We lease complete LED assembly lines to lamp makers, and the machines move between factories and change operators often. We need a pick and place machine for these lines, to stand between the stencil printer and the reflow oven.

1. Boards: 100 to 330 mm wide, up to 1,200 mm long, 0.5 to 5 mm thick, both stiff panels and limp strip. Parts are up to 5 mm tall.
2. The work is mostly one LED type repeated in straight rows, square to the board. No part needs turning.
3. LEDs arrive on 8 mm tape, on 178 mm reels.
4. Output: at least 220,000 parts an hour while placing full rows, board change not counted.
5. Placement must repeat within 0.05 mm.
6. It runs two shifts a day at full pace.
7. Board line at 900 mm. SMEMA edges: 5 mm kept clear, 3.5 mm for support.
8. The bay is 3.6 m along the line, 3.2 m across and 1.9 m high, including anything that swings out sideways. Mass at most 2,100 kg.
9. Supply: 380 V three-phase, 50 Hz, 6 kW; air at 0.4 to 0.6 MPa.
10. A runaway axis must not wreck the machine. Operators change reels without removing feeders, and worn pick-up tips with hand tools.
11. Opening a door or lid stops all motion. Stop buttons at front and rear.
12. We take 100 a year. This is a middle-priced machine: cost matters, but lost production costs our customers more.
13. The maker is a welding, sheet-metal and machining shop. There is no money for castings or moulds.

The designer's answer:

**How many parts a trip must carry**

220,000 parts an hour is 61 a second. A head that fetches parts and returns needs about a second, so some 61 tips must work in each second. The LEDs repeat in rows, so whole rows can be picked at once.

An 8 mm feeder is 17 mm wide. Lanes at 19 mm leave 2 mm between feeders, and the outer tips of 17 lanes stand 304 mm apart, inside the 320 mm that the clear edges leave on the widest board. One row on each of two beams gives 34 parts a trip, about half the need. Two heads on each beam give 68: one picks while the other places. No part needs turning, so the tips have no rotation axis. A bar on two air cylinders squares the hanging row instead.

**The board moves, the beams stay**

The rows must reach all 1,200 mm of board. Moving the beams would allow a shorter machine. But a beam's tube weighs about 100 kg, and with heads, rails and magnets some 160 kg would move at each beam. The table with its conveyor is about 47 kg by estimate, so the table moves.

The two rows stand 510 mm apart, so the table travels 1,200 + 510 = 1,710 mm. With its own 1,330 mm that makes 3,040 mm, inside a 3,100 mm hood. The feeder banks stand either side of the table, and the plan becomes a cross.

**Crossing 635 mm in 0.37 s**

A bank's middle lies 635 mm from the board's middle. At 2.5 m/s and 22 m/s² a crossing takes 0.635/2.5 + 2.5/22 = 0.37 s. A ball screw of 20 mm lead would have to turn at 7,500 rpm, and a 25 mm screw 2 m long whirls below 2,000. Each head therefore has an iron-core linear motor, four preloaded size 25 blocks and a 1 µm read head. Both heads of a beam share its magnets, rails and scale.

A head weighs about 19 kg, so it asks 19 × 22 = 420 N, or 430 with drag. The motor gives 720 N peak. Ramps fill 0.45 s of a 1 s cycle, so the rms load is 430 × √0.45 = 290 N against 360 N continuous. The table has the same motor: 47 kg at 7 m/s² takes 330 N, and a 20 mm step takes 0.11 s while the heads cross.

A head at full speed carries ½ × 19 × 2.5² = 59 J. Shock absorbers of 130 J stand at the beam's ends and between the heads.

**Setting seventeen tips down together**

Tape and board lie at different heights, so an air cylinder with fixed ends will not do. A 200 W servo turns a 10 mm lead ball screw: 0.64 N m × 2π / 0.01 m = 400 N. Lifting 3 kg at 30 m/s² takes 120 N and pressing 17 springs 56 N; speeding up the rotor can draw on a peak three times as high. The screw can run back under load, so the servo has a brake.

Each tip rides on a preloaded hollow ball spline and gives 4 mm against a spring, which takes up uneven boards. Holders are clamped to an extruded cross rail, where a milled groove keeps them upright. The turned 303 stainless nozzle unscrews with two spanners.

Raised tips stand 24 mm over the belts and 18 mm over the clamped board. A 5 mm part passes a placed 5 mm part with 8 mm to spare.

**Holding panels and limp strip**

Belts 3 mm wide carry the board's edges. Air cylinders then press it up under a 5 mm lip that lies 6 mm above the belts, so the top face is always at one height. Strip would still sag between the edges, so five grooved suction bars rise with the clamps. Packed together they take 60 mm of the 88 mm between the clamps at the narrowest setting. Two lead screws in step keep the moving rail parallel.

**A straight base from sawn tube**

Castings are ruled out. The base is welded from 100 × 100 × 6 mm S235 tube, and its bed plate loses 5 mm to the mill after welding and stress relief, which removes the distortion. Solid steel beams would weigh 345 kg each, a third of the mass limit for the pair. A 200 × 100 × 12.5 mm tube does the work: two heads at mid-span bend it by 380 N × 2,100³ / (48 × 210,000 × 30 million) = 0.01 mm. Milling 4 mm off its face leaves 8.5 mm of wall for the rail threads.

**Making a hundred a year**

Laser, brake, saw, mill and lathe need no dedicated moulds. Most covers are 2 mm DC01, bent and powder coated; brackets are mostly 3 mm. Carriages, saddles and shelves are milled 6061. The conveyor rail, cross rail and door grip are extrusions: solid sections with simple dies, used by the metre. Feeders, guides, motors, splines, valves and cameras are bought.

**Power, air and stopping**

An 8 kVA transformer feeds nine servo drives at 220 V through two contactors. Door, lid and stop-button circuits run in two channels to a safety relay. It has the axes braked at once, then removes drive power after 0.3 s. Cables and hoses run down the end housings, and through drag chains to each head and the table. A junction box at each chain's end lets a head be unplugged.

**Assembly and service**

The base is welded, machined and painted first. Trays with electrics go in, then the table, feeder banks, beams and heads, then covers, and last reels and calibration. One side of each hood is only screwed on and gives access to the electrics. Reels lift out under the fitted feeders. Two gas springs hold an open door with 400 N × 62 mm = 25 N m against its 18. If one fails the door drops, so each must be a 350 N spring: 350 N × 62 mm = 22 N m.

**Check against the brief**

- Boards and parts: met for size and height. Hold on limp strip is to be tested.
- Straight rows: met. Lanes are fixed at 19 mm; finer spacings that divide it are filled in passes, but another row pitch needs another shelf, upright and backplane.
- Tape and reels: met for 8 mm tape. EIA-481 allows reels 14.4 mm wide, so the racks' 13 mm slots must be widened.
- Output: two crossings of 0.37 s and four tip strokes of 0.024/0.5 + 0.5/30 = 0.065 s make 1.00 s, or 245,000 an hour. The target allows 1.11 s, which leaves 0.1 s for suction and release; to be tested. It drops where only one beam still has rows to fill, and may drop where the row spacing does not divide 510 mm. A 1,200 mm board leaves 180 mm to one beam: 245,000 × 1,200 / (1,200 + 180) = 213,000, a miss. The rows must stand 600 mm apart, which adds 90 mm of length but drops a 1,000 mm board to 245,000 × 1,000 / 1,200 = 204,000. A 100 mm wide board takes five of the 17 lanes: 245,000 × 5/17 = 72,000. Does the buyer need the full rate on shorter and narrower boards too?
- Repeat within 0.05 mm: to be tested.
- Two shifts: linear motor loads are within continuous ratings; the Z servos' rms load, rotors included, must be worked out; wear is to be tested.
- Line height: met; the feet raise the line from 860 to 900 mm. Edges: met on top and at the belts, missed underneath, where the clamp strips reach 5.8 mm in, so 0.8 mm must be milled off inside their top edges. The strip guide stands 98 mm out at the entry, and comes off by four screws where the printer must stand closer.
- Bay: met at 3,200 mm long with the guide, 2,860 mm across at the monitor's widest swing, and 1,700 mm high.
- Mass: not shown. The specification is 1,700 kg, but my estimate with 34 feeders and reels is nearer 1,850 kg, and all 68 bring it to about 1,910 kg, only 9% under the limit, so the first machine must be weighed.
- Supply: voltage and air met. Pump, PC and 24 V circuits take 400 + 200 + 29 × 24 = 1,300 W, which leaves 4.7 kW for the drives; to be tested.
- Runaway: one head brings 59 + 18 = 77 J at 2.5 m/s against 130 J, but a runaway can go faster, so the motor's top speed must be worked out. Missed for the table, which the same motor can bring to 2.5 m/s: ½ × 47 × 2.5² + 18 = 165 J, so its absorbers must take at least that. Missed for a nozzle row: its stroke ends 10 mm below a clamped board's top and the tips give only 4 mm, so it can damage tips and board. The tips must give 10 mm plus two 5 mm parts, 20 mm in all, and the longer shafts must still repeat. Missed narrowly for two heads that meet at full speed: 2 × 59 J and 720 N × 25 mm of push make 136 J against 130 J, so the absorber between them must take at least 150 J; software cannot hold a runaway.
- Reels: met. Tips: two spanners change them, but the guard asked for below closes the straight way in, so the reach through the hood's lids must be tried.
- Stopping: doors, lids and four buttons stop the axes; whether a head stops before a hand reaches it must be worked out. A weak spot remains: above the feeders, 155 mm stays open under each door, and more over an empty bank. A hand can reach the heads there, so it needs a guard before release: a fixed sheet under each door, down to hood, feeders and shelf and, past the shelf's ends, to the deck, and blanks in empty lanes. The 74 mm high slots in the hood's ends let a hand in too, within 30 mm of the table's travel, and must be closed down round the board.
- Moving between factories: not shown. Lifting points and transport locks aren't in the model yet and must be added.
- Price: not costed.
- Maker's limits: met, with no castings or moulds.

The rear banks are set up without a feeder camera, which slows their first alignment.

**Hands under the doors, tips into the board**

None of the changes asked for above is in the model that follows yet. All of them hold up its release.

design.py (build123d, millimetres) builds the pieces and their assembly, and ends with product, the parts list, where each made piece names the folder of its shop programs. Its other words: bodies: what moves as one, the first standing still; joins: how the copies of a body hold; joints: a tree, each at 0 in the pose drawn; stops: copies that meet at the end of a range; loops: pins that close a linkage; couples: gears, screws, belts and cables; springs: their two ends; cables: drawn only; order: each copy with the way it comes from, and how far; show: about six seconds of the product at work; beside: lies by the product; yearly: how many are made in a year; spec: the ratings, loads, sizes and flows of such a product; drives: what moves each axis; tools: tool points with their payload. Part 1 of 5:

FILE: design.py
"""LED strip mounter with 68 nozzles: four heads of 17 on two beams, over a board table on a linear motor.

X runs along the beams, Y along the table. The rear half is the front half turned by 180 degrees.
"""
import math
from collections import defaultdict
from itertools import combinations

from build123d import *


# ---------------------------------------------------------------- covers
WIDTH, LENGTH, DEPTH = 2300, 3100, 700
SHEET, BRACKET = 2, 3                               # covers; brackets and trays
SKIRT, SHOULDER, ROOF = 110, 1385, 1405             # underside, top of the housings, top of the roof
PILLAR, RECESS = 150, 25                            # a housing's width; the bay panels stand back
SIDE, FACE = WIDTH / 2, DEPTH / 2
BAY_X, BAY_Y = SIDE - PILLAR, FACE - RECESS
CABINET_X, CABINET_Y, NOSE = 315, 1440, LENGTH / 2
CHIN, CHIN_R, KNEE, LEAN = 560, 28, 595, 10         # the hood's underside; its sides lean in above the knee
RIM_Z, HOOD_Z, RIM_R, FLANGE = 895, 940, 8, 32
RIM_X = CABINET_X - (RIM_Z - KNEE) * math.tan(math.radians(LEAN))
RIM_SCREW_X, RIM_SCREW_Y = 240, (-380, -940, -1500)
LID_W, LID_L, LID_R, LID_T, LID_Y = 400, 530, 40, 8, (-1225, -655)
LEDGE_X, LEDGE_W, PACKER_W, PACKER_T = 224, 36, 18, 4    # the lids' ledges hang on packers
LID_Z = HOOD_Z - SHEET - PACKER_T
HANDLE_SPAN, HANDLE_Y = 100, -200
SLOT_W, SLOT_H, SLOT_Z = 500, 74, 839               # the strip's way in and out
POCKET_W, POCKET_H, POCKET_D, POCKET_AT = 136, 100, 50, (-130, 340)
POCKET_PORTS = [(-35, 15), (25, -15)]
HATCH_AT, HATCH_W, HATCH_H, FAN_HOLES = (-617, 360), 440, 240, 105
SILL_SCREW_Z, SILL_SCREW_Y = 150, (420, 895, 1386)
BAND_SCREW_Z, BAND_SCREW_Y = 540, (420, 1330)
BAY_SCREW_X, BAY_LIP_Y = (350, 965), 305
DOOR_Z, DOOR_GAP, ROOF_Y = 1015, 3, 230
WINDOW_W, WINDOW_H, WINDOW_T, WINDOW_X, WINDOW_Z = 900, 282, 4, 485, 1214
GRIP_L, GRIP_Z, GRIP_SCREWS = 600, 1034, (-250, 0, 250)
HINGE_X, HINGE_Y, HINGE_RISE, HINGE_HOLES = (-940, -315, 315, 940), -236.5, -3, (36, 20)
DOOR_SWING, LEVER_T, GAS_STROKE, CHEEK_H = 100, 6, 100, 260
LEVER_EYE, SPRING_FOOT = (66, -28), (215, -70)      # the gas spring's ends, from the hinge's pin
GAS_L, GAS_SPARE = math.dist(LEVER_EYE, SPRING_FOOT), 0.6
ROOF_SCREW_Y, ROOF_SCREW_Z = (-55, 55), 1362
SWITCH_Y, SWITCH_Z, SWITCH_T = -320, 1110, 15       # door switch, 300 below the hinge
LAMP_L, LAMP_D, LAMP_SCREWS = 1200, 26, [(-615, -23), (615, -23)]
SKIRT_SCREWS, RETURN_SCREWS = [(y, 208) for y in (-260, 0, 260)], [(y, 940) for y in (-335, 335)]
STRIP_W, STRIP_H, STRIP_Z = 80, 546, 1067
STOP_Z, BUTTON_Z, PANEL_HOLE = 1295, (1222, 1162, 1102, 826), 22.5   # IEC 60947-5-1 holes of 22 mm
JACK_Z, MAIN_SWITCH_Z = (312, 260), 850
TOWER_AT, LENS_H = (1080, 40), 45
PIVOT_OUT, PIVOT_Y, PIVOT_Z, MONITOR_TURN = 35, -250, 1000, -23
ARM_D, ARM_RISE, ARM_BEND, ARM_FOOT, ARM_REACH, GROMMET_Z = 22, 112, 50, 10, 400, 975
SWING, SWING_MIDDLE, SECTOR_Z, SWING_STOP_Y = 80, 6, 56, 35    # the monitor swings 80 degrees each way
CASE_W, CASE_H, CASE_D, CASE_X, CASE_Z, LEDGE, LEDGE_LIP, TRAY_Z = 400, 275, 55, 298, 55, 90, 18, -130
SCREEN_W, SCREEN_H, BEZEL = 326, 200, 22
VESA, SCREEN_Z = 100, 145                           # VESA 100
TAB_T, TAB_HOLE, CHIN_TAB_Y, DOOR_STOP_Z = 6, 17, -1480, 1050
TWIN_W, TWIN_HOLES = 24, 22                         # a tab for two screws
CHIN_SCREW = [(CHIN_TAB_Y, CHIN + SHEET + TAB_HOLE)]
END_STUD, SIDE_STUD = (120, SHEET - CABINET_Y, 300), (CABINET_X - SHEET, -865, 410)    # earth studs
HOUSING_STUD, BASE_STUD = (SIDE - SHEET, 190, 437), (-120, 273, 210)
ROOF_STUD, DOOR_STUD, STUD_L = (820, -140), (820, -300), 12
BACKING_T = 6                                       # behind the monitor's pivot
HANGER_X, HANGER_Y, HANGER_T = 1075, 270, 5         # the housings stand on the deck
STAY_X, STAY_Y = 1085, 185                          # and are stayed to the columns

# ---------------------------------------------------------------- welded base
TUBE, WALL = 100, 6
SPINE_X, SPINE_Y = CABINET_X - SHEET - TUBE / 2, CABINET_Y - SHEET - TUBE / 2   # middles of the tubes
WING_X, WING_Y = 1050, BAY_Y - SHEET - TUBE / 2
ROOT, TIP = SPINE_X + TUBE / 2, WING_X + TUBE / 2   # a wing's two ends
POST, PLATE, BED_T, GRIND = 260, 15, 20, 0.3
BED_STOCK, BEAM_STOCK, PAD_STOCK = 5, 4, 2          # milled off the bed, a beam's face and its two pads
LOW, HIGH = SKIRT + TUBE / 2, SKIRT + 1.5 * TUBE + POST
FRAME_TOP = HIGH + TUBE / 2
DECK_TOP, BED_TOP = FRAME_TOP + PLATE, FRAME_TOP + TUBE + BED_T
BED_L, BED_W, SEAT_W, MID_TUBE_Y = 2480, 400, 352, 830
BED_CLAMPS = [(u, s * (BED_W + SEAT_W) / 4) for u in (-1200, -400, 400, 1200) for s in (-1, 1)]    # where the mill holds it down
FOOT_PLATE, FOOT_OFFSET, FOOT_D, END_FOOT = 140, 40, 150, (240, 1405)
BEAM_H, BEAM_W, BEAM_WALL, BEAM_R, BEAM_Z, BEAM_FACE = 200, 100, 12.5, 19, 1000, 105
CAP_T, CAP_TOP, PAD_L = 20, BEAM_Z - BEAM_H / 2 + PAD_STOCK, 110
BEAM_Y = BEAM_FACE + BEAM_STOCK - BEAM_W / 2
COLUMN_H = CAP_TOP - CAP_T + GRIND - DECK_TOP
BEAM_BOLTS, DUCT_W, DUCT_SCREWS = (50, 36), 152, [(x, y) for x in (-900, 900) for y in (-56, 56)]
WING_TRAY_X, SPINE_TRAY_Y = (400, 920), (450, 1250)

# ---------------------------------------------------------------- linear axes X and Y
RAIL_W, RAIL_H, GUIDE_H, BLOCK_HOLES = 23, 22, 40, 35    # ISO 12090 size 25
RAIL_PITCH, RIB_W, RIB_H = 60, 4, 3                 # one rail lies against a rib; the other is set parallel to it
MAGNET_L, COIL_L, SCALE_V, READER_U = 384, 320, 46, 55
MAGNET_PAIRS, MAGNET_ROWS = 4, 60                   # pairs of screws hold a magnet plate down against the coil's pull
X_AXIS = dict(rail=1960, gauge=140, base=260, pairs=2, magnets=5, name="X")
Y_AXIS = dict(rail=2440, gauge=300, base=500, pairs=3, magnets=6, name="Y")    # the middle pair of blocks stands beside the coil
X_OUT, HEAD_GAP, Y_HALF = 765, 510, 855             # a head's travel outward; two heads at their nearest; half the table's travel
X_OVER = X_OUT - HEAD_GAP                           # a head's travel past the middle
HEAD_X = {-1: -680, 1: 620}
TABLE_Y = -Y_HALF
STOP_L, STOP_W, STOP_H, STOP_HOLES, BUMPER = 20, 40, 30, 24, 10
DOG_L, DOG_W, DOG_H, DOG_HOLES, DOG_GRIP, DOG_V = 40, 64, 30, 44, 21, -85    # stop dogs and buffer blocks
BUFFER_D, BUFFER_L, BUFFER_STROKE, BUFFER_TIP = 25, 100, 25, 70    # its tip stands 70 out of its block
BUFFER_LOW, BUFFER_HIGH, BUFFER_V = 19, GUIDE_H + PLATE / 2, -21
Y_STOP = Y_HALF + BUFFER_TIP + DOG_L
LOOK_UP_X, LOOK_UP_HOLES = 65, 62                   # the nozzle cameras in the bed
CHAIN_W, CHAIN_H, CHAIN_SIDE, LINK_L, ANCHOR_HOLES = 62, 26, 6, 30, (48, 30)    # drag chains
X_ANCHOR, Y_ANCHOR, CHAIN_X, TROUGH_Y = 400, -100, -245, (-1100, -20)

# ---------------------------------------------------------------- head: from the carriage's face, at the beam's height
NOZZLES, PITCH, NOZZLE_Y, LINE = 17, 19, 255, 860
LANES = [(k - (NOZZLES - 1) / 2) * PITCH for k in range(NOZZLES)]
HEAD_FACE = BEAM_FACE + GUIDE_H + PLATE
HEAD_W, HEAD_LOW, HEAD_TOP = 420, -103, 132
HEAD_DOG_X, X_STOP = (HEAD_W - DOG_L) / 2, X_OUT + HEAD_W / 2 + BUFFER_TIP + DOG_L / 2
ROW_Y = HEAD_FACE - NOZZLE_Y
Z_DOWN, Z_UP, Z_LEAD = 28, 1, 10                    # 24 to the tape, and the nozzles' give
Z_GAUGE, Z_RAIL_Z, Z_RAIL_HOLES = 140, -44, (-40, 0, 40)  # size 15 miniature guides
Z_GUIDE_H, Z_BLOCK_L, Z_BLOCK_HOLES = 16, 59, 25
SADDLE_Z, SADDLE_W, SADDLE_H, SADDLE_FRONT, SCREW_Y = -35, 180, 40, -68, -38
Z_STOPS = (0, SADDLE_Z - (SADDLE_H + STOP_L) / 2 - Z_DOWN), (42, SADDLE_Z + (SADDLE_H + STOP_W) / 2 + Z_UP)
NUT_HOLES, SUPPORT_HOLES, SERVO_HOLES = (27.7, 16), 24.75, 49.5    # nut PCD 32; FK8 support, PCD 35; 60 mm servo flange, PCD 70
MOUNT_Z, MOUNT_H, MOUNT_LUG, MOUNT_WALL = 10, 80, 14, 10
MOUNT_SCREWS = [(x, z) for x in (-22, 22) for z in (32, 56)]
BAR_L, BAR_T, BAR_SCREWS, T_SLOT_Z, GROOVE_Z = 350, 15, [(-36, 4), (36, 4)], 20, -12    # cross rail, from the saddle's middle
HOLDER_W, HOLDER_H, HOLDER_TOP, HOLDER_FRONT, EAR = 13, 26, -19, -10, 5
GROOVE_W, GROOVE_DEPTH, TONGUE = 6, 2.5, 5.94
HOLDER_BACK = SADDLE_FRONT - BAR_T - ROW_Y
SHAFT_D, SHAFT_BORE, SPLINE_NUT_D, SPRING_L, COLLAR_H, NOZZLE_L, GIVE = 5, 2, 10, 14, 4, 18, 4
SHAFT_L, SHAFT_THREAD, STUB = HOLDER_H + SPRING_L + COLLAR_H, 6, 5    # M3 for the fitting, M5 for the nozzle
TIP_GAP = BEAM_Z + SADDLE_Z + HOLDER_TOP - SHAFT_L - NOZZLE_L - LINE    # the raised tips over tape and belts
SPRING_WIRE, SPRING_D, SPRING_FREE = 0.6, 9, 22     # 2.2 N fitted, 3.3 N fully given
PUSHER_X, PUSHER_Z, PUSHER_L, PUSH, PUSHER_DROP, SQUARING_T = 195, -78, 56, 8, 38.5, 3
SQUARING_EDGE = -22                                 # the ground edge that lines the parts up, from the bar's screws
CAMERA_Z, CAMERA_HOLES, CAMERA_ARM_T, CAMERA_OUT = -25, (30, 50), 8, 32
COVER_Y, COVER_LOW, COVER_TOP, COVER_SCREW_Z = -76, 40, 185, (55, 110)
ISLAND_Z, ISLAND_HOLES, GAUGE_X = 108, (370, 24), 32
BOARD_AT, BOARD_W, BOARD_H, BOARD_HOLES, STANDOFF = (115, 128), 150, 70, (120, 60), 8
BOARD_PLUG_X = 68
LOOP_Z, BOX_Y, BOX_D, BOX_HOLES, CHAIN_END_HOLES = 1255, 40, 40, 56, 33
BRACKET_X, BRACKET_OUT = 150, 30

# ---------------------------------------------------------------- conveyor: from the board line
TABLE_L, TABLE_W, TABLE_STOCK = 1330, 470, 2.5      # the stock is milled off each face
TABLE_TOP = BED_TOP + GUIDE_H + PLATE - LINE
WIDEST, NARROWEST, PANEL_L, PANEL_T = 330, 100, 1200, 1.6
WEB, WEB_LOW, LIP_Z, LIP, LIP_T, EDGE = 10, -108, 6, 5, 1.5, 3.5    # SMEMA edge clearance and support
FLARE, FLARE_ANGLE, FLARE_LOW = 3, 20, -1.5         # SMEMA lead-in
PULLEY_D, PULLEY_Y, BELT_T, NEMA17 = 40, 640, 1, 31
PULLEY_Z, PULLEY_BORE, LEDGE_END = -BELT_T - PULLEY_D / 2, 5, PULLEY_Y - 25
ROD_Y, ROD_Z, ROD_D, BUSH_HOLES, BUSH_L = 450, -84, 16, 27, 31
LEAD_Y = (-385, 345)                                # two lead screws, unevenly placed so that one rail serves both sides
STAND_T, STAND_HOLES, OVERRUN = 20, 50, 2
STAND_X = (-WIDEST / 2 - WEB - STAND_T / 2, WIDEST / 2 + BUSH_L + OVERRUN + STAND_T / 2)
STANDS = [(x, y) for x in STAND_X for y in (-ROD_Y, ROD_Y)] + [(STAND_X[1], y) for y in LEAD_Y]
JACK_Y, GATE_Y, JACK_BASE, JACK_STROKE = 300, -595, -85, 7
JACK_W, JACK_D, JACK_HOLES, JACK_X = 30, 24, 22, -13
STRIP_X, STRIP_LOW, STRIP_TOP = -EDGE - 0.3 - SHEET, 41, 84    # a clamp strip's inner face; its edges, from the cylinders' base
CLAMPED = JACK_STROKE - PANEL_T                     # how far the clamps have risen under the board
SENSORS, VALVE_AT = [(-128, -580), (-128, 580)], (-205, 150)
SUPPORTS, SUPPORT_PITCH, SUPPORT_W, SUPPORT_H, SUPPORT_L = 5, 55, 12, 28, 1030    # bars under the board
SUCTION_W, SUCTION_L, SUCTION_DEPTH, SUCTION_PORT = 4, 990, 1, 130
SUPPORT_MITRE, ELBOW_L, ELBOW_PORTS = 60, 18, (6, 18)
CARRIER_Y, CARRIER_D, CARRIER_DROP = 350, 12, 17    # the rods that carry them, under the clamps' top
APRON_Y, APRON_R, APRON_END, GUIDE_TAB = -32, 40, -98, (SHEET + TWIN_W / 2, -80)    # the strip guide, from the hood's end

# ---------------------------------------------------------------- feeder banks
BANK_X, SHELF_W, SHELF_Z, SHELF_T, SHELF_FRONT, SHELF_BACK = 635, 630, 735, 30, -420, -200
RISER_X, RISER_T, RISER_FRONT, RISER_BACK = 300, 20, -295, -145
RISER_H = SHELF_Z - SHELF_T - DECK_TOP
RISER_BOLTS, RISER_FOOT, SHELF_BOLTS, SHELF_PIN = (-241, -185), 23, (-282, -212), -226
UPRIGHT_Y, UPRIGHT_W, UPRIGHT_H, PIN_Z = -235, 560, 90, (13, 77)
UPRIGHT_SCREWS, GUSSET_X, GUSSET_SCREW = (-250, -3.5 * PITCH, 3.5 * PITCH, 250), 195, 30
LATCH_SCREWS, LATCH_T, GUSSET_T = (-250, -90, 90, 250), 8, 12
TIE_Z, TIE_T, TIE_H = 652, 12, 25
CHUTE_SCREW_Z, BIN_W, BIN_D, BIN_H = (90, 108), 400, 300, 320
BACKPLANE_W, BACKPLANE_H, BACKPLANE_PLUG_X, SPACER_H = 372, 50, -166, 3
BACKPLANE_SCREWS = [(-180, 0), (180, 0)] + [(s * 2.5 * PITCH, z) for s in (-1, 1) for z in (-20, 20)]
RACK_X, REEL_AT, REEL_D = 180, (-235, -80), 178     # EIA-481 reels, from the tie bar's face
RACK_RODS = [(REEL_AT[0] - 57, REEL_AT[1] - 76), (REEL_AT[0] + 57, REEL_AT[1] - 76)]
RACK_SCREWS, RACK_ROD_D = (22, 42), 12

# ---------------------------------------------------------------- electrics: width, depth, height
CASES = {"Servo drive": (55, 170, 150), "Stepper drive": (55, 170, 120), "Industrial PC": (300, 280, 150),
         "Motion controller": (180, 110, 60), "Safety relay": (45, 100, 115), "Power supply": (127, 295, 65),
         "Contactor": (55, 90, 95), "Breaker": (72, 90, 75), "Branch breakers": (162, 90, 75), "Fuse block": (110, 70, 60),
         "Earth bar": (20, 120, 25), "Transformer": (360, 200, 205), "Vacuum pump": (180, 380, 190), "Air unit": (130, 70, 170)}
DRIVE_X = (420, 540, 660, 780, 900)
CONTROL_TRAY = {"Industrial PC": (30, -1090), "Motion controller": (100, -560), "Safety relay": (-130, -520),
                "Power supply": (-110, -760), "Fuse block": (100, -730), "Fuse block 2": (100, -860)}
SUPPLY_TRAY = {"Transformer": (0, -530), "Vacuum pump": (100, -930), "Contactor": (-100, -870), "Contactor 2": (-30, -870),
               "Breaker": (-175, -870), "Branch breakers": (-130, -730), "Earth bar": (-40, -1020), "Air unit": (-110, -1160)}

LEAD_IN, CLINCH_HOLE = 0.5, {4: 5.4, 5: 6.4}
THREAD_PITCH = {3: 0.5, 4: 0.7, 5: 0.8, 6: 1, 8: 1.25, 12: 1.75, 20: 2.5, 22: 1, 25: 1.5}
UP, DOWN, RIGHT, LEFT, BACK, FRONT = (0, 0, 1), (0, 0, -1), (1, 0, 0), (-1, 0, 0), (0, 1, 0), (0, -1, 0)
CUT, MIDDLE = Mode.SUBTRACT, [(0, 0)]


# ================================================================ features
# A feature runs along an axis from a to b. Its spots are (y, z) for X, (x, z) for Y and (x, y) for Z.
def spot(axis, u, v, w):
    return {"X": (w, u, v), "Y": (u, w, v), "Z": (u, v, w)}[axis]


def grid(du, dv, u=0, v=0):
    """The corners of a du x dv rectangle about (u, v); a pair if one size is 0."""
    return sorted({(u + i * du / 2, v + j * dv / 2) for i in (-1, 1) for j in (-1, 1)})


def plane_of(axis, w):
    return {"X": Plane.YZ.offset(w), "Y": Plane.XZ.offset(-w), "Z": Plane.XY.offset(w)}[axis]


def block(x0, x1, y0, y1, z0, z1, mode=Mode.ADD):
    with Locations(((x0 + x1) / 2, (y0 + y1) / 2, (z0 + z1) / 2)):
        Box(abs(x1 - x0), abs(y1 - y0), abs(z1 - z0), mode=mode)


def rounds(axis, spots, d, a, b, mode=Mode.ADD):
    with BuildSketch(plane_of(axis, a)) as sketch:
        with Locations(*spots):
            Circle(d / 2)
    extrude(sketch.sketch, b - a, dir=spot(axis, 0, 0, 1), mode=mode)


def holes(axis, spots, d, a, b):
    rounds(axis, spots, d, a, b, CUT)


def pads(axis, spots, w, h, r, a, b, mode=Mode.ADD):
    """Rectangles with corners of radius r; slots if r is half the smaller size."""
    with BuildSketch(plane_of(axis, a)) as sketch:
        with Locations(*spots):
            if 2 * r == min(w, h):
                SlotOverall(max(w, h), min(w, h), rotation=90 * (h > w))
            elif r:
                RectangleRounded(w, h, r)
            else:
                Rectangle(w, h)
    extrude(sketch.sketch, b - a, dir=spot(axis, 0, 0, 1), mode=mode)


def hexagon(flats, a, b, mode=Mode.ADD):
    with BuildSketch(plane_of("Z", a)) as sketch:
        RegularPolygon(flats / 2, 6, major_radius=False)
    extrude(sketch.sketch, b - a, mode=mode)


def prism(axis, corners, a, b, mode=Mode.ADD):
    """An outline of corners (u, v) or (u, v, radius)."""
    with BuildSketch(plane_of(axis, a)) as sketch:
        Polygon(*[c[:2] for c in corners], align=None)
        for corner in corners:
            if len(corner) > 2:
                fillet(sketch.vertices().sort_by_distance((*corner[:2], 0))[0], corner[2])
    extrude(sketch.sketch, b - a, dir=spot(axis, 0, 0, 1), mode=mode)


def folded(axis, path, t, a, b):
    """Bent sheet that lies left of a path. The inner radius is t unless a corner gives its own."""
    points = [Vector(*p[:2]) for p in path]
    ways = [(q - p).normalized() for p, q in zip(points, points[1:])]
    near, far = [], []
    for k, point in enumerate(points):
        before, after = ways[max(k - 1, 0)], ways[min(k, len(ways) - 1)]
        across = point + Vector(0, 0, 1).cross(before + after) * (t / (1 + before.dot(after)))
        r, turn = (*path[k], t)[2], before.cross(after).Z
        bent = 0 < k < len(ways)
        near.append((point.X, point.Y, r + t * (turn > 0))[:2 + bent])
        far.append((across.X, across.Y, r + t * (turn < 0))[:2 + bent])
    prism(axis, near + far[::-1], a, b)


def turned(profile, mode=Mode.ADD):
    """A profile of (radius, z) revolved about Z."""
    with BuildSketch(Plane.XZ) as sketch:
        Polygon(*profile, align=None)
    revolve(sketch.sketch.faces(), Axis.Z, mode=mode)


def drilled(axis, spots, d, a, b):
    """Blind holes that end in the point of a 118 degree drill."""
    way, point = math.copysign(1, b - a), d / 2 / math.tan(math.radians(59))
    holes(axis, spots, d, a, b)
    with Locations(*[Plane(spot(axis, u, v, b), z_dir=spot(axis, 0, 0, way)) for u, v in spots]):
        Cone(d / 2, 0, point, align=(Align.CENTER, Align.CENTER, Align.MIN), mode=CUT)


def lead_in(axis, spots, d, mouth, way):
    """Chamfers the mouths of bores that run that way (1 or -1) along the axis."""
    with Locations(*[Plane(spot(axis, u, v, mouth), z_dir=spot(axis, 0, 0, way)) for u, v in spots]):
        Cone(d / 2 + LEAD_IN, d / 2, LEAD_IN, align=(Align.CENTER, Align.CENTER, Align.MIN), mode=CUT)


def tapped(axis, spots, m, a, b):
    """Blind threads, drilled three pitches deeper."""
    drilled(axis, spots, m - THREAD_PITCH[m], a, b + math.copysign(3 * THREAD_PITCH[m], b - a))
    holes(axis, spots, m, a, b)


def box_tube(axis, a, b, w=TUBE, h=TUBE, wall=WALL, r=2 * WALL, middle=MIDDLE):
    pads(axis, middle, w, h, r, a, b)
    pads(axis, middle, w - 2 * wall, h - 2 * wall, r - wall, a, b, CUT)


def vents(y, z, a, b, length=80, stagger=1):
    """Six staggered rows of four slots through a wall that faces X."""
    step = length + 10
    pads("X", [(y + (i - 1.5) * step + stagger * (-1) ** j * step / 4, z + (2.5 - j) * 30) for i in range(4) for j in range(6)], length, 8, 4, a, b, CUT)


def rail_holes(axis):
    count = axis["rail"] // RAIL_PITCH + 1
    return [(k - (count - 1) / 2) * RAIL_PITCH for k in range(count)]


def magnet_places(axis):
    return [(k - (axis["magnets"] - 1) / 2) * MAGNET_L for k in range(axis["magnets"])]


def magnet_holes(u=0):
    return [p for k in range(MAGNET_PAIRS) for p in grid(0, MAGNET_ROWS, u + (k - (MAGNET_PAIRS - 1) / 2) * MAGNET_L / MAGNET_PAIRS)]


def block_pairs(axis):
    return [grid(0, axis["gauge"], (k / (axis["pairs"] - 1) - 0.5) * axis["base"]) for k in range(axis["pairs"])]


def block_holes(axis):
    return [p for pair in block_pairs(axis) for u, v in pair for p in grid(BLOCK_HOLES, BLOCK_HOLES, u, v)]


COIL_HOLES = [(u, v) for u in (20 - COIL_L / 2, 0, COIL_L / 2 - 20) for v in (-15, 15)]
Z_STOP_SCREWS = grid(STOP_HOLES, 0, *Z_STOPS[0]) + grid(0, STOP_HOLES, *Z_STOPS[1])
READER_HOLES = grid(20, 0, READER_U, SCALE_V)
TROUGH_SCREWS = grid(ANCHOR_HOLES[1], 0, CHAIN_X, TROUGH_Y[0] + 15)
Y_ANCHOR_SCREWS = grid(ANCHOR_HOLES[1], 0, CHAIN_X, Y_ANCHOR + ANCHOR_HOLES[0])
X_ANCHOR_SCREWS = [p for y in (-BOX_Y, BOX_Y) for p in grid(2 * (X_ANCHOR + ANCHOR_HOLES[0]), ANCHOR_HOLES[1], 0, y)]
SWING_STOPS = grid(2 * SWING_STOP_Y, 0, 0, SECTOR_Z + TAB_T / 2)


def across(spots):
    """Spots on the floor's plan, in a plate whose x runs along the line."""
    return [(y, -x) for x, y in spots]


def rib_sides(axis):
    edge = (axis["gauge"] - RAIL_W) / 2
    return edge - RIB_W, edge


def track_holes(axis, depth):
    """Threads for rails and magnet plates, in a seat at z = 0."""
    holes("Z", [(u, s * axis["gauge"] / 2) for u in rail_holes(axis) for s in (-1, 1)], 6, 0, -depth)
    holes("Z", [p for u in magnet_places(axis) for p in magnet_holes(u)], 5, 0, -depth)


def slide_holes(axis):
    """Clearance for the screws of blocks, coil and read head, in a plate that lies on z = 0."""
    holes("Z", block_holes(axis), 6.6, 0, PLATE)
    holes("Z", COIL_HOLES, 5.5, 0, PLATE)
    holes("Z", READER_HOLES, 3.4, 0, PLATE)


# ================================================================ base and beams
def make_spine_sill():
    with BuildPart() as part:
        box_tube("Y", -SPINE_Y - TUBE / 2, SPINE_Y + TUBE / 2)
        holes("X", [(s * y, SILL_SCREW_Z - LOW) for y in SILL_SCREW_Y for s in (-1, 1)], 5, 0, TUBE)
        holes("Z", grid(0, 2 * END_FOOT[1], END_FOOT[0] - SPINE_X) + grid(0, 2 * WING_Y), 24, 0, -TUBE)    # room for the feet's studs
        holes("Z", [(0, s * y) for y in SPINE_TRAY_Y for s in (-1, 1)], 5, 0, TUBE)
    return part.part


def make_spine_rail():
    with BuildPart() as part:
        box_tube("Y", -SPINE_Y - TUBE / 2, SPINE_Y + TUBE / 2)
        holes("X", [(s * y, BAND_SCREW_Z - HIGH) for y in BAND_SCREW_Y for s in (-1, 1)], 5, 0, TUBE)
        holes("Z", [(-x - SPINE_X, -y) for x, y in TROUGH_SCREWS + Y_ANCHOR_SCREWS], 5, 0, TUBE)
    return part.part


def make_bed_tube():
    with BuildPart() as part:
        box_tube("Y", -SPINE_Y - TUBE / 2, SPINE_Y + TUBE / 2)
    return part.part


def make_cross_tube():
    with BuildPart() as part:
        box_tube("X", TUBE / 2 - SPINE_X, SPINE_X - TUBE / 2)
        holes("Z", MIDDLE, 10, 0, -TUBE)    # vent for welding
    return part.part


def make_end_tube():
    with BuildPart() as part:
        box_tube("Y", TUBE / 2 - WING_Y, WING_Y - TUBE / 2)
        holes("Z", MIDDLE, 10, 0, -TUBE)
    return part.part


def make_post():
    with BuildPart() as part:
        box_tube("Z", -POST / 2, POST / 2)
        holes("X", MIDDLE, 10, 0, TUBE)
    return part.part


def make_wing_sill():
    with BuildPart() as part:
        box_tube("X", 0, TIP - ROOT)
        holes("Y", [(x - ROOT, SILL_SCREW_Z - LOW) for x in BAY_SCREW_X], 5, -TUBE, TUBE)
        holes("Z", [(BAY_SCREW_X[1] - ROOT, 0)], 24, 0, -TUBE)
        holes("Z", [(x - ROOT, 0) for x in WING_TRAY_X], 5, 0, TUBE)
    return part.part


def make_wing_rail():
    with BuildPart() as part:
        box_tube("X", 0, TIP - ROOT)
    return part.part


def make_foot_plate():
    with BuildPart() as part:
        pads("Z", [(-FOOT_OFFSET, -FOOT_OFFSET)], FOOT_PLATE, FOOT_PLATE, 8, -PLATE, 0)
        holes("Z", MIDDLE, 20, -PLATE, 0)
    return part.part


def make_deck():
    with BuildPart() as part:
        edge = WING_Y + TUBE / 2 - 3    # clears the bay panels' bends
        prism("Z", [(0, -edge), (TIP - ROOT, -edge), (TIP - ROOT, edge), (0, edge), (0, 120), (110, 120, 20), (110, -120, 20), (0, -120)], 0, PLATE)
        holes("Z", [p for y in RISER_BOLTS for p in grid(2 * RISER_X, 2 * y, BANK_X - ROOT)], 8, 0, PLATE)
        holes("Z", [p for x in BAY_SCREW_X for p in grid(0, 2 * BAY_LIP_Y, x - ROOT)], 5, 0, PLATE)
        holes("Z", grid(0, 2 * HANGER_Y, HANGER_X - ROOT), 8, 0, PLATE)
    return part.part


def make_bed_plate():
    """The ground rail seat lies at z = 0; x is along the line."""
    cameras = across(grid(0, 2 * NOZZLE_Y, LOOK_UP_X))
    with BuildPart() as part:
        pads("Z", MIDDLE, BED_L, BED_W, 10, -BED_T, BED_STOCK)
        pads("Z", MIDDLE, BED_L, SEAT_W, 0, 0, BED_STOCK, CUT)    # the rims stay as rolled
        holes("Z", BED_CLAMPS, 6.6, -BED_T, BED_STOCK)
        block(-BED_L / 2, BED_L / 2, *rib_sides(Y_AXIS), 0, RIB_H)
        track_holes(Y_AXIS, BED_T)
        holes("Z", grid(2 * Y_STOP, DOG_HOLES, 0, DOG_V), 8, 0, -BED_T)
        pads("Z", cameras, 44, 44, 6, -BED_T, 0, CUT)
        tapped("Z", [p for u, v in cameras for p in grid(LOOK_UP_HOLES, 0, u, v)], 4, 0, -10)
    return part.part


def make_column():
    with BuildPart() as part:
        box_tube("Z", 0, COLUMN_H, BEAM_W, BEAM_H, BEAM_WALL, BEAM_R)
        holes("X", [(0, 40)], 10, 0, BEAM_W)
    return part.part


def make_column_cap():
    with BuildPart() as part:
        pads("Z", MIDDLE, BEAM_W + 10, BEAM_H + 20, 10, 0, CAP_T - GRIND)
        pads("Z", [(STAY_X - WING_X, 0)], 40, 2 * STAY_Y + 40, 10, 0, CAP_T - GRIND)    # ears for the housing's stays
        holes("Z", grid(0, 2 * STAY_Y, STAY_X - WING_X), 8, 0, CAP_T)
        holes("Z", grid(*BEAM_BOLTS, 0, BEAM_Y) + grid(*BEAM_BOLTS, 0, -BEAM_Y), 12, 0, CAP_T)
        holes("Z", grid(0, 2 * BEAM_Y), 10, 0, CAP_T)    # dowels
    return part.part


def make_beam():
    """The ground rail seat lies at z = 0; y is up in the machine."""
    middle = BEAM_STOCK - BEAM_W / 2
    bolts = grid(*BEAM_BOLTS, WING_X, middle) + grid(*BEAM_BOLTS, -WING_X, middle)
    dowels = grid(2 * WING_X, 0, 0, middle)
    with BuildPart() as part:
        box_tube("X", -TIP, TIP, BEAM_H, BEAM_W, BEAM_WALL, BEAM_R, [(0, middle)])
        block(-TIP, TIP, -BEAM_H, BEAM_H, 0, BEAM_STOCK, CUT)
        block(-TIP, TIP, *rib_sides(X_AXIS), 0, RIB_H)
        pads("Y", grid(2 * TIP, 0, 0, middle), 2 * PAD_L, BEAM_W, 0, -BEAM_H / 2, PAD_STOCK - BEAM_H / 2, CUT)    # pads for the columns
        track_holes(X_AXIS, BEAM_WALL)
        holes("Z", grid(2 * X_STOP, DOG_HOLES, 0, BUFFER_V), 8, 0, -BEAM_WALL)
        holes("Y", bolts, 13.5, 0, -BEAM_H)
        holes("Y", dowels, 10, 0, -BEAM_H)
        holes("Y", bolts + dowels, 22, 0, BEAM_H)    # the key's way in
        holes("Y", [(x, y - BEAM_FACE) for x, y in DUCT_SCREWS + X_ANCHOR_SCREWS if y > 0], 5, 0, BEAM_H)
    return part.part


def make_cable_duct():
    edge = DUCT_W / 2
    with BuildPart() as part:
        folded("X", [(-edge, 22), (-edge, 0), (edge, 0), (edge, 22)], SHEET, -BAY_X, BAY_X)
        holes("Z", DUCT_SCREWS + X_ANCHOR_SCREWS, 5.5, 0, SHEET)
        pads("Y", [(s * x, 12) for x in (540, 750, 960) for s in (-1, 1)], 14, 4, 2, -edge, edge, CUT)    # for cable ties
    return part.part


def make_chain_trough():
    left, right = (CHAIN_X + s * (CHAIN_W / 2 + 5) for s in (-1, 1))
    with BuildPart() as part:
        folded("Y", [(left, 22), (left, 0), (right, 0), (right, 22)], SHEET, *TROUGH_Y)
        holes("Z", TROUGH_SCREWS + Y_ANCHOR_SCREWS, 5.5, 0, SHEET)
    return part.part


def make_chain_anchor():
    """An end link that lies on z = 0; the chain leaves it toward -x."""
    with BuildPart() as part:
        block(0, LINK_L, -CHAIN_W / 2, CHAIN_W / 2, 0, CHAIN_H)
        block(0, ANCHOR_HOLES[0] + 10, -CHAIN_W / 2, CHAIN_W / 2, 0, 4)
        pads("X", [(0, CHAIN_H / 2)], CHAIN_W - 2 * CHAIN_SIDE, CHAIN_H - 8, 1, 0, LINK_L, CUT)
        holes("Z", grid(0, ANCHOR_HOLES[1], ANCHOR_HOLES[0]), 5.5, 0, 4)
    return part.part


def make_chain_flange():
    """An end link that stands on a junction box, astride its sockets."""
    with BuildPart() as part:
        pads("Z", MIDDLE, CHAIN_H, CHAIN_W, 0, 4, LINK_L)
        pads("Z", grid(30, 0), 10, 40, 0, 0, 7)
        pads("Z", MIDDLE, CHAIN_H - 8, CHAIN_W - 2 * CHAIN_SIDE, 1, 0, LINK_L, CUT)
        holes("Z", grid(CHAIN_END_HOLES, 0), 3.4, 0, 7)
    return part.part


def make_stop_block():
    with BuildPart() as part:
        pads("Z", MIDDLE, STOP_L, STOP_W, 0, 0, STOP_H)
        holes("Z", grid(0, STOP_HOLES), 6.6, 0, STOP_H)
        holes("Z", grid(0, STOP_HOLES), 11, STOP_H / 2, STOP_H)
    return part.part


def bolted_block(height):
    pads("Z", MIDDLE, DOG_L, DOG_W, 0, 0, height)
    holes("Z", grid(0, DOG_HOLES), 9, 0, height)
    holes("Z", grid(0, DOG_HOLES), 14, DOG_GRIP, height)


def make_stop_dog():
    with BuildPart() as part:
        bolted_block(DOG_H)
    return part.part


def buffer_seat(axis_height):
    with BuildPart() as part:
        bolted_block(int(axis_height + BUFFER_LOW))
        holes("X", [(0, axis_height)], BUFFER_D, -DOG_L, DOG_L)
    return part.part


def make_buffer_block():
    return buffer_seat(BUFFER_LOW)


def make_buffer_post():
    return buffer_seat(BUFFER_HIGH)


BUFFER_NOSE = -BUFFER_STROKE - 8    # the body's end, from the tip


def make_buffer_body():
    with BuildPart() as part:
        rounds("Z", MIDDLE, BUFFER_D, BUFFER_NOSE - BUFFER_L, BUFFER_NOSE)
        holes("Z", MIDDLE, 8.1, BUFFER_NOSE - 20, BUFFER_NOSE)
        holes("Z", MIDDLE, 16.1, BUFFER_NOSE - 30 - BUFFER_STROKE, BUFFER_NOSE - 20)
    return part.part


def make_buffer_plunger():
    with BuildPart() as part:
        turned([(0, BUFFER_NOSE - 30), (8, BUFFER_NOSE - 30), (8, BUFFER_NOSE - 20), (4, BUFFER_NOSE - 20), (4, -8), (10, -8), (10, -1), (9, 0), (0, 0)])
    return part.part


def make_buffer_nut():
    with BuildPart() as part:
        hexagon(32, 0, 8)
        holes("Z", MIDDLE, BUFFER_D, 0, 8)
    return part.part


def make_bumper():
    with BuildPart() as part:
        turned([(0, -8), (2.5, -8), (2.5, 0), (8, 0), (8, BUMPER - 2), (6, BUMPER), (0, BUMPER)])
    return part.part


def make_foot():
    with BuildPart() as part:
        turned([(0, 0), (FOOT_D / 2, 0), (FOOT_D / 2, 9), (FOOT_D / 2 - 6, 14), (30, 24), (18, 40), (0, 40)])
        hexagon(30, 40, 54)
        rounds("Z", MIDDLE, 20, 54, 160)
        holes("Z", grid(110, 0), 12, 0, 40)    # for floor anchors
    return part.part


def guide_rail(axis):
    with BuildPart() as part:
        half = [(RAIL_W / 2, 0), (RAIL_W / 2, 7), (8.5, 10), (8.5, 13), (RAIL_W / 2, 16), (RAIL_W / 2, RAIL_H)]
        prism("X", half + [(-y, z) for y, z in half[::-1]], -axis["rail"] / 2, axis["rail"] / 2)
        holes("Z", [(u, 0) for u in rail_holes(axis)], 7, 0, RAIL_H)
        holes("Z", [(u, 0) for u in rail_holes(axis)], 11, RAIL_H - 9, RAIL_H)
    return part.part


def make_x_rail():
    return guide_rail(X_AXIS)


def make_y_rail():
    return guide_rail(Y_AXIS)


def make_guide_block():
    with BuildPart() as part:
        block(-29, 29, -24, 24, 5.5, GUIDE_H)
        block(-42, 42, -23, 23, 5.5, GUIDE_H - 2)    # ball returns and wipers
        half = [(11.55, 0), (11.55, 7.02), (8.55, 10.02), (8.55, 12.98), (11.55, 15.98), (11.55, RAIL_H + 0.05)]
        prism("X", half + [(-y, z) for y, z in half[::-1]], -42, 42, CUT)
        holes("Z", grid(BLOCK_HOLES, BLOCK_HOLES), 6, GUIDE_H - 9, GUIDE_H)
    return part.part


def make_magnet_plate():
    with BuildPart() as part:
        pads("Z", MIDDLE, MAGNET_L - 0.4, 70, 0, 0, 5)
        pads("Z", [((k - 7.5) * 24, 0) for k in range(16)], 19, 48, 0, 5, 8.2)
        holes("Z", magnet_holes(), 5.5, 0, 5)
    return part.part


def make_motor_coil():
    with BuildPart() as part:
        pads("Z", MIDDLE, COIL_L, 50, 3, 9, GUIDE_H)    # 0.8 air gap over the magnets
        rounds("X", [(0, 31)], 12, -COIL_L / 2 - 10, COIL_L / 2 + 10)    # a socket at each end
        holes("Z", COIL_HOLES, 5, GUIDE_H - 8, GUIDE_H)
    return part.part


def make_scale_tape():
    with BuildPart() as part:
        pads("Z", MIDDLE, 1900, 8, 0, 0, 0.5)
    return part.part


def make_read_head():
    with BuildPart() as part:
        pads("Z", MIDDLE, 36, 14, 2, 1.5, GUIDE_H)
        holes("Z", grid(20, 0), 3, GUIDE_H - 7, GUIDE_H)
    return part.part


def make_junction_box():
    """Stands on z = 0; keyed sockets on its top and sides."""
    with BuildPart() as part:
        pads("Z", MIDDLE, BOX_HOLES + 12, 14, 3, 0, 4)
        pads("Z", MIDDLE, 40, 64, 4, 0, BOX_D - 4)
        pads("Z", MIDDLE, 16, 70, 3, 4, BOX_D)
        holes("Z", grid(BOX_HOLES, 0), 4.5, 0, 4)
        holes("Z", grid(CHAIN_END_HOLES, 0), 3, BOX_D - 12, BOX_D)
    return part.part


# ================================================================ head
def make_carriage():
    """Lies on the blocks at z = 0; y is up in the machine."""
    with BuildPart() as part:
        block(-HEAD_W / 2, HEAD_W / 2, HEAD_LOW, HEAD_TOP, 0, PLATE)
        pads("Z", grid(150, 0, 0, 110), 70, 24, 8, 0, PLATE, CUT)    # lightening windows
        slide_holes(X_AXIS)
        holes("Z", block_holes(X_AXIS), 11, PLATE - 6.5, PLATE)
        holes("Z", COIL_HOLES, 9.5, PLATE - 5.5, PLATE)
        holes("Z", [p for z in Z_RAIL_HOLES for p in grid(Z_GAUGE, 0, 0, Z_RAIL_Z + z)], 3, 0, PLATE)
        holes("Z", Z_STOP_SCREWS, 6, 0, PLATE)
        holes("Z", grid(2 * HEAD_DOG_X, DOG_HOLES, 0, BUFFER_V), 8, 0, PLATE)
        holes("Z", [(x, MOUNT_Z + z) for x, z in MOUNT_SCREWS], 6, 0, PLATE)
        holes("Z", grid(2 * PUSHER_X, 24, 0, PUSHER_Z), 4.5, 0, PLATE)
        for s in (-1, 1):
            edge_holes = [(CAMERA_Z + z, PLATE / 2) for z in CAMERA_HOLES] + [(z, PLATE / 2) for z in COVER_SCREW_Z]
            tapped("X", edge_holes, 4, s * HEAD_W / 2, s * (HEAD_W / 2 - 10))
            tapped("Y", grid(20, 0, s * BRACKET_X, PLATE / 2), 6, HEAD_TOP, HEAD_TOP - 15)
    return part.part


def make_z_rail():
    with BuildPart() as part:
        block(-7.5, 7.5, -10, 0, -50, 50)
        pads("Z", grid(15, 0, 0, -7), 3, 2.4, 0, -50, 50, CUT)
        holes("Y", [(0, z) for z in Z_RAIL_HOLES], 3.5, -10, 0)
        holes("Y", [(0, z) for z in Z_RAIL_HOLES], 6, -10, -5.5)
    return part.part


def make_z_block():
    with BuildPart() as part:
        block(-16, 16, -Z_GUIDE_H, -4, -Z_BLOCK_L / 2, Z_BLOCK_L / 2)
        block(-7.55, 7.55, -10.05, 0, -50, 50, CUT)
        pads("Z", grid(15, 0, 0, -7), 2.9, 2.3, 0, -Z_BLOCK_L / 2, Z_BLOCK_L / 2)    # the ball rows
        holes("Y", grid(Z_BLOCK_HOLES, Z_BLOCK_HOLES), 3, -Z_GUIDE_H, 5 - Z_GUIDE_H)
    return part.part


def make_saddle():
    with BuildPart() as part:
        block(-SADDLE_W / 2, SADDLE_W / 2, SADDLE_FRONT, -Z_GUIDE_H, -SADDLE_H / 2, SADDLE_H / 2)
        pads("Z", [(x, SCREW_Y - 2) for x, _ in BAR_SCREWS], 24, 34, 8, -SADDLE_H, SADDLE_H, CUT)
        holes("Z", [(0, SCREW_Y)], 24, -SADDLE_H, SADDLE_H)
        lead_in("Z", [(0, SCREW_Y)], 24, SADDLE_H / 2, -1)
        tapped("Z", grid(*NUT_HOLES, 0, SCREW_Y), 4, SADDLE_H / 2, SADDLE_H / 2 - 10)
        screws = [p for x, _ in grid(Z_GAUGE, 0) for p in grid(Z_BLOCK_HOLES, Z_BLOCK_HOLES, x)]
        holes("Y", screws, 3.4, SADDLE_FRONT, 0)
        holes("Y", screws, 6.5, SADDLE_FRONT, -Z_GUIDE_H - 16)
        holes("Y", BAR_SCREWS, 5, SADDLE_FRONT, SCREW_Y)
    return part.part


def make_motor_mount():
    """Carries the screw's bearings below and the servo above, bored in line."""
    front, top = SCREW_Y - 32, MOUNT_H - 10
    with BuildPart() as part:
        prism("X", [(0, 0), (front, 0), (front, MOUNT_LUG), (-MOUNT_WALL, MOUNT_LUG, 9), (-MOUNT_WALL, top, 9), (front, top), (front, MOUNT_H), (0, MOUNT_H)], -31, 31)
        holes("Z", [(0, SCREW_Y)], 28, 0, MOUNT_LUG)
        holes("Z", [(0, SCREW_Y)], 50, MOUNT_H / 2, MOUNT_H)
        lead_in("Z", [(0, SCREW_Y)], 50, MOUNT_H, -1)
        holes("Z", grid(SUPPORT_HOLES, SUPPORT_HOLES, 0, SCREW_Y), 3, 0, MOUNT_LUG)
        holes("Z", grid(SERVO_HOLES, SERVO_HOLES, 0, SCREW_Y), 5, MOUNT_H / 2, MOUNT_H)
        holes("Y", MOUNT_SCREWS, 6.6, -MOUNT_WALL, 0)
    return part.part


def make_ball_screw():
    with BuildPart() as part:
        turned([(0, -95), (5, -95), (6, -94), (6, 0), (4, 0), (4, 41.5), (3.5, 42), (0, 42)])
    return part.part


def make_ball_nut():
    with BuildPart() as part:
        pads("Z", MIDDLE, 40, 30, 7, 0, 8)
        rounds("Z", MIDDLE, 23.96, -30, 0)
        holes("Z", MIDDLE, 12.06, -30, 8)
        holes("Z", grid(*NUT_HOLES), 4.5, 0, 8)
    return part.part


def make_screw_support():
    with BuildPart() as part:
        rounds("Z", MIDDLE, 27.96, 0, MOUNT_LUG)
        chamfer(part.edges().sort_by(Axis.Z)[0], LEAD_IN)
        pads("Z", MIDDLE, 35, 35, 5, MOUNT_LUG, 21)
        turned([(0, 0), (6.55, 0), (6.55, 3), (9.05, 3), (9.05, 17), (6.55, 17), (6.55, 21), (0, 21)], CUT)
        holes("Z", grid(SUPPORT_HOLES, SUPPORT_HOLES), 3.4, MOUNT_LUG, 21)
    return part.part


def make_support_rings():
    """The inner rings of the angular-contact pair, with spacer and lock nut."""
    with BuildPart() as part:
        turned([(0, 0), (6.5, 0), (6.5, 3.05), (9, 3.05), (9, 16.95), (6.5, 16.95), (6.5, 22), (0, 22)])
        hexagon(14, 22, 28)
        holes("Z", MIDDLE, 8, 0, 28)
    return part.part


def make_coupling():
    with BuildPart() as part:
        turned([(4, 0), (14, 0), (14, 12), (11, 12), (11, 21), (14, 21), (14, 34), (7, 34), (7, 17), (4, 17)])
    return part.part


def make_z_servo():
    with BuildPart() as part:
        pads("Z", MIDDLE, 60, 60, 4, 0, 115)
        pads("Z", grid(60, 60), 21, 21, 4, 8, 115, CUT)    # room for the screws
        rounds("Z", MIDDLE, 49.96, -3, 0)
        pads("Z", MIDDLE, 24, 18, 3, 115, 125)    # socket for power, brake and encoder
        holes("Z", grid(SERVO_HOLES, SERVO_HOLES), 5.5, 0, 8)
        turned([(0, -3), (7.05, -3), (7.05, 15), (15.3, 15), (15.3, 65), (7.05, 65), (7.05, 100), (0, 100)], CUT)
    return part.part


def make_z_rotor():
    with BuildPart() as part:
        turned([(0, -30), (6.5, -30), (7, -29.5), (7, 15.05), (15, 15.05), (15, 64.95), (7, 64.95), (7, 99), (0, 99)])
    return part.part


T_SLOT = [(-BAR_T, 1.7), (2 - BAR_T, 1.7), (2 - BAR_T, 3), (6 - BAR_T, 3)]
GROOVE = [(-BAR_T, GROOVE_Z + 2.5), (2 - BAR_T, GROOVE_Z + 2.5), (2 - BAR_T, GROOVE_Z - 2.5), (-BAR_T, GROOVE_Z - 2.5)]    # as extruded
CROSS_SECTION = [(0, -20), (0, 30), (-BAR_T, 30), *[(y, T_SLOT_Z + s * z) for s in (1, -1) for y, z in T_SLOT[::s]], *GROOVE, (-BAR_T, -20)]


def make_cross_rail():
    """An extrusion with a slot for M3 slot nuts, and a milled groove that keeps the holders upright."""
    with BuildPart() as part:
        prism("X", CROSS_SECTION, -BAR_L / 2, BAR_L / 2)
        pads("Y", [(0, GROOVE_Z)], BAR_L, GROOVE_W, 0, -BAR_T, GROOVE_DEPTH - BAR_T, CUT)
        holes("Y", BAR_SCREWS, 5.5, -BAR_T, 0)
        holes("Y", BAR_SCREWS, 9.5, -BAR_T, -9.5)
    return part.part


def make_nozzle_holder():
    back, low = HOLDER_BACK, HOLDER_TOP - HOLDER_H
    with BuildPart() as part:
        prism("X", [(HOLDER_FRONT, low), (back, low), (back, 30), (back - EAR, 30), (back - EAR, HOLDER_TOP), (HOLDER_FRONT, HOLDER_TOP)], -HOLDER_W / 2, HOLDER_W / 2)
        pads("Y", [(0, GROOVE_Z)], HOLDER_W, TONGUE, 0, back, back + 2)
        holes("Z", MIDDLE, SPLINE_NUT_D, low, HOLDER_TOP)
        lead_in("Z", MIDDLE, SPLINE_NUT_D, low, 1)
        holes("Y", [(0, low + HOLDER_H / 2)], 3, HOLDER_FRONT, 0)
        holes("Y", [(0, T_SLOT_Z)], 3.4, 0, back)
    return part.part


def make_slot_nut():
    with BuildPart() as part:
        pads("Z", MIDDLE, 9, 5.5, 0, 0, 3)
        holes("Z", MIDDLE, 3, 0, 3)
    return part.part


def make_spline_nut():
    with BuildPart() as part:
        rounds("Z", MIDDLE, SPLINE_NUT_D - 0.01, -HOLDER_H, 0)
        holes("Z", MIDDLE, SHAFT_D + 0.01, -HOLDER_H, 0)
        pads("Z", grid(SHAFT_D, 0), 0.79, 1.19, 0, -HOLDER_H, 0)    # the ball rows
        pads("Y", [(0, -HOLDER_H / 2)], 3.2, 8, 1.6, -SPLINE_NUT_D, 1 - SPLINE_NUT_D / 2, CUT)    # keyway for the set screw
    return part.part

def make_nozzle_shaft():
    """A hollow spline. Its sleeve guides the spring and ends the give; a spanner holds its collar while a nozzle is changed."""
    with BuildPart() as part:
        rounds("Z", MIDDLE, SHAFT_D, -SHAFT_L - STUB, 0)
        pads("Z", grid(SHAFT_D, 0), 0.8, 1.2, 0, -HOLDER_H - GIVE, 0, CUT)    # raceways
        rounds("Z", MIDDLE, 7.4, -SHAFT_L, -HOLDER_H - GIVE)
        hexagon(9, -SHAFT_L, COLLAR_H - SHAFT_L)
        holes("Z", MIDDLE, SHAFT_BORE, -SHAFT_L - STUB, 0)
        holes("Z", MIDDLE, 3, -SHAFT_THREAD, 0)
    return part.part


NOZZLE_D, NOZZLE_FLATS, NOZZLE_GRIP, NOZZLE_THREAD = 10, 8, 4, STUB + 1.2
NOZZLE_STEM = [(NOZZLE_D / 2, -10), (1.5, -13.5), (1.5, -NOZZLE_L)]
NOZZLE_PASSAGE, NOZZLE_BORE = (2.5, 11), 1          # the tip seals on a 3014 package


def make_nozzle():
    with BuildPart() as part:
        turned([(0, 0), (NOZZLE_D / 2, 0), *NOZZLE_STEM, (0, -NOZZLE_L)])
        pads("Z", grid(NOZZLE_FLATS + 2, 0), 2, NOZZLE_D, 0, -NOZZLE_GRIP, 0, CUT)    # flats for the spanner
        tapped("Z", MIDDLE, 5, 0, -NOZZLE_THREAD)
        drilled("Z", MIDDLE, NOZZLE_PASSAGE[0], 0, -NOZZLE_PASSAGE[1])
        holes("Z", MIDDLE, NOZZLE_BORE, -NOZZLE_L, 0)
    return part.part


def make_nozzle_spring():
    with BuildPart() as part:
        rounds("Z", MIDDLE, SPRING_D, 0, SPRING_L)
        holes("Z", MIDDLE, SPRING_D - 2 * SPRING_WIRE, 0, SPRING_L)
    return part.part


def make_filter_fitting():
    with BuildPart() as part:
        hexagon(7, 0, 4)
        turned([(0, -4), (1.5, -4), (1.5, 4), (3.5, 4), (3.5, 14), (4, 14), (4, 16), (0, 16)])
        holes("Z", MIDDLE, 1.6, -4, 16)
    return part.part


def make_squaring_cylinder():
    with BuildPart() as part:
        pads("Y", MIDDLE, 26, 40, 2, -PUSHER_L, 0)
        holes("Y", MIDDLE, 12.1, -26 - PUSH, -20)
        holes("Y", MIDDLE + grid(0, 26), 6.1, -PUSHER_L, -20)
        holes("Y", grid(0, 24), 4, -12, 0)
    return part.part


def make_squaring_slide():
    with BuildPart() as part:
        block(-12, 12, -PUSHER_L - 13, -PUSHER_L - 1, -PUSHER_DROP, 18)
        rounds("Y", MIDDLE + grid(0, 26), 6, -PUSHER_L - 1, -22)
        rounds("Y", MIDDLE, 12, -26, -20)
        holes("Z", grid(14, 0, 0, -PUSHER_L - 7), 3, -PUSHER_DROP, 8 - PUSHER_DROP)
    return part.part


def make_squaring_bar(stock=0):
    with BuildPart() as part:
        block(-PUSHER_X - 13, PUSHER_X + 13, SQUARING_EDGE - stock, 8, -SQUARING_T, 0)
        pads("Z", grid(14, 0, -PUSHER_X) + grid(14, 0, PUSHER_X), 3.4, 6.4, 1.7, -SQUARING_T, 0, CUT)    # set for parts 1 to 7 wide
    return part.part


def make_head_cover():
    edge = HEAD_W / 2 + SHEET
    with BuildPart() as part:
        folded("Z", [(-edge, PLATE), (-edge, COVER_Y), (edge, COVER_Y), (edge, PLATE)], SHEET, COVER_LOW, COVER_TOP)
        holes("X", [(PLATE / 2, z) for z in COVER_SCREW_Z], 4.5, -edge, edge)
        holes("Y", grid(*ISLAND_HOLES, 0, ISLAND_Z), CLINCH_HOLE[4], COVER_Y, 0)
        holes("Y", grid(*BOARD_HOLES, *BOARD_AT), 4.2, COVER_Y, 0)
    return part.part


def make_head_board():
    with BuildPart() as part:
        pads("Z", MIDDLE, BOARD_W, BOARD_H, 0, 0, 1.6)
        holes("Z", grid(*BOARD_HOLES), 3.2, 0, 1.6)
    return part.part


def make_valve_island():
    with BuildPart() as part:
        block(-192, 192, -6, 0, -20, 20)
        block(-176, 176, -38, 0, -20, 20)
        pads("Y", [(x, 0) for x in LANES], 14, 32, 0, -58, -38)
        rounds("Z", [(x, -28) for x in (*LANES, -169, 169)], 9, -30, -20)
        holes("Y", grid(*ISLAND_HOLES), 4.5, -6, 0)
        holes("Z", grid(2 * GAUGE_X, 0, 0, -21), 8, 10, 20)
    return part.part


def make_vacuum_switch():
    with BuildPart() as part:
        pads("Z", MIDDLE, 30, 26, 3, 4, 34)
        hexagon(12, 0, 4)
        rounds("Z", MIDDLE, 8, -8, 0)
        pads("Y", [(0, 22)], 22, 12, 0, -13, -12, CUT)
    return part.part


def make_right_cable_bracket():
    """Carries the junction box over the beam."""
    high, reach, box = LOOP_Z - BEAM_Z - HEAD_TOP, HEAD_FACE - 10, HEAD_FACE - BOX_Y
    with BuildPart() as part:
        folded("Y", [(-20, 0), (BRACKET_OUT, 0), (BRACKET_OUT, high + 38)], BRACKET, 0, reach)
        prism("X", [(0, 25), (box - 30, high - 30, 10), (box - 30, high + 40), (0, high + 40)], 0, BRACKET_OUT, CUT)
        holes("Z", grid(20, 0, 0, PLATE / 2), 6.6, 0, BRACKET)
        holes("X", grid(0, BOX_HOLES, box, high), CLINCH_HOLE[4], 0, BRACKET_OUT)
    return part.part


def make_left_cable_bracket():
    with BuildPart() as part:
        mirror(make_right_cable_bracket(), Plane.YZ)
    return part.part


def make_camera_arm():
    """Holds a camera in line with the nozzles."""
    low, high = CAMERA_HOLES[0] - 8, CAMERA_HOLES[1] + 8
    with BuildPart() as part:
        prism("X", [(PLATE, low, 4), (PLATE, high, 4), (ROW_Y - 10, high, 4), (ROW_Y - 10, low, 4)], -CAMERA_ARM_T / 2, CAMERA_ARM_T / 2)
        holes("X", [(PLATE / 2, z) for z in CAMERA_HOLES], 4.5, -CAMERA_ARM_T, CAMERA_ARM_T)
        holes("X", [(ROW_Y, z) for z in CAMERA_HOLES], 4, -CAMERA_ARM_T, CAMERA_ARM_T)
    return part.part


def camera_body(x, face, way):
    """Ring light, lens and case, from the light's face that way (1 or -1) along z."""
    pads("Z", [(x, 0)], 42, 42, 6, face, face + 23 * way)
    holes("Z", [(x, 0)], 22, face, face + 13 * way)
    rounds("Z", [(x, 0)], 28, face + 23 * way, face + 71 * way)
    pads("Z", [(x, 0)], 29, 29, 3, face + 71 * way, face + 115 * way)


def make_head_camera():
    """Its foot lies on x = 0, and it looks down."""
    with BuildPart() as part:
        block(0, 4, -7, 7, -18, CAMERA_HOLES[1] + 6)
        block(4, 18, -7, 7, -18, 18)
        camera_body(CAMERA_OUT, -93, 1)
        holes("X", [(0, z) for z in CAMERA_HOLES], 4.5, 0, 4)
    return part.part


def make_nozzle_camera():
    """Its flange lies on z = 0, and it looks up."""
    with BuildPart() as part:
        pads("Z", MIDDLE, 48, LOOK_UP_HOLES + 14, 6, 0, 4)
        camera_body(0, 4, -1)
        holes("Z", grid(0, LOOK_UP_HOLES), 4.5, 0, 4)
    return part.part


def make_table_plate():
    """Lies on the blocks at z = 0; x is along the line."""
    with BuildPart() as part:
        pads("Z", MIDDLE, TABLE_L, TABLE_W, 10, 0, PLATE)
        pads("Z", across([(CHAIN_X, Y_ANCHOR + LINK_L)]), 2 * LINK_L, CHAIN_W, 8, 0, PLATE)    # lug for the drag chain
        pads("Z", grid(580, 0) + grid(1050, 0), 190, 200, 25, 0, PLATE, CUT)
        slide_holes(Y_AXIS)
        holes("Z", grid(0, DOG_HOLES, 0, DOG_V), 8, 0, PLATE)
        holes("Z", across(Y_ANCHOR_SCREWS), 5, 0, PLATE)
        holes("Z", across(p for x, y in STANDS for p in grid(0, STAND_HOLES, x, y)), 6, 0, PLATE)
        holes("Z", across([p for x, y in SENSORS for p in grid(0, 32, x, y)] + grid(0, 70, *VALVE_AT)), 4, 0, PLATE)
        tapped("Y", grid(BOX_HOLES, 0, 0, PLATE / 2), 4, TABLE_W / 2, TABLE_W / 2 - 10)
    return part.part


RAIL_SECTION = [(0, WEB_LOW), (WEB, WEB_LOW), (WEB, LIP_Z + LIP_T), (-LIP, LIP_Z + LIP_T), (-LIP, LIP_Z), (0, LIP_Z), (0, -BELT_T), (-EDGE, -BELT_T), (-EDGE, -9), (0, -9)]
FLARE_LINE = [(FLARE, TABLE_L / 2), (-LIP, TABLE_L / 2 - (FLARE + LIP) / math.tan(math.radians(FLARE_ANGLE)))]
CARRIER_SLOTS = grid(2 * CARRIER_Y, 0, 0, JACK_BASE + STRIP_TOP - CARRIER_DROP + JACK_STROKE / 2)
CARRIER_SLOT = (CARRIER_D + 2, CARRIER_D + 2 + JACK_STROKE)
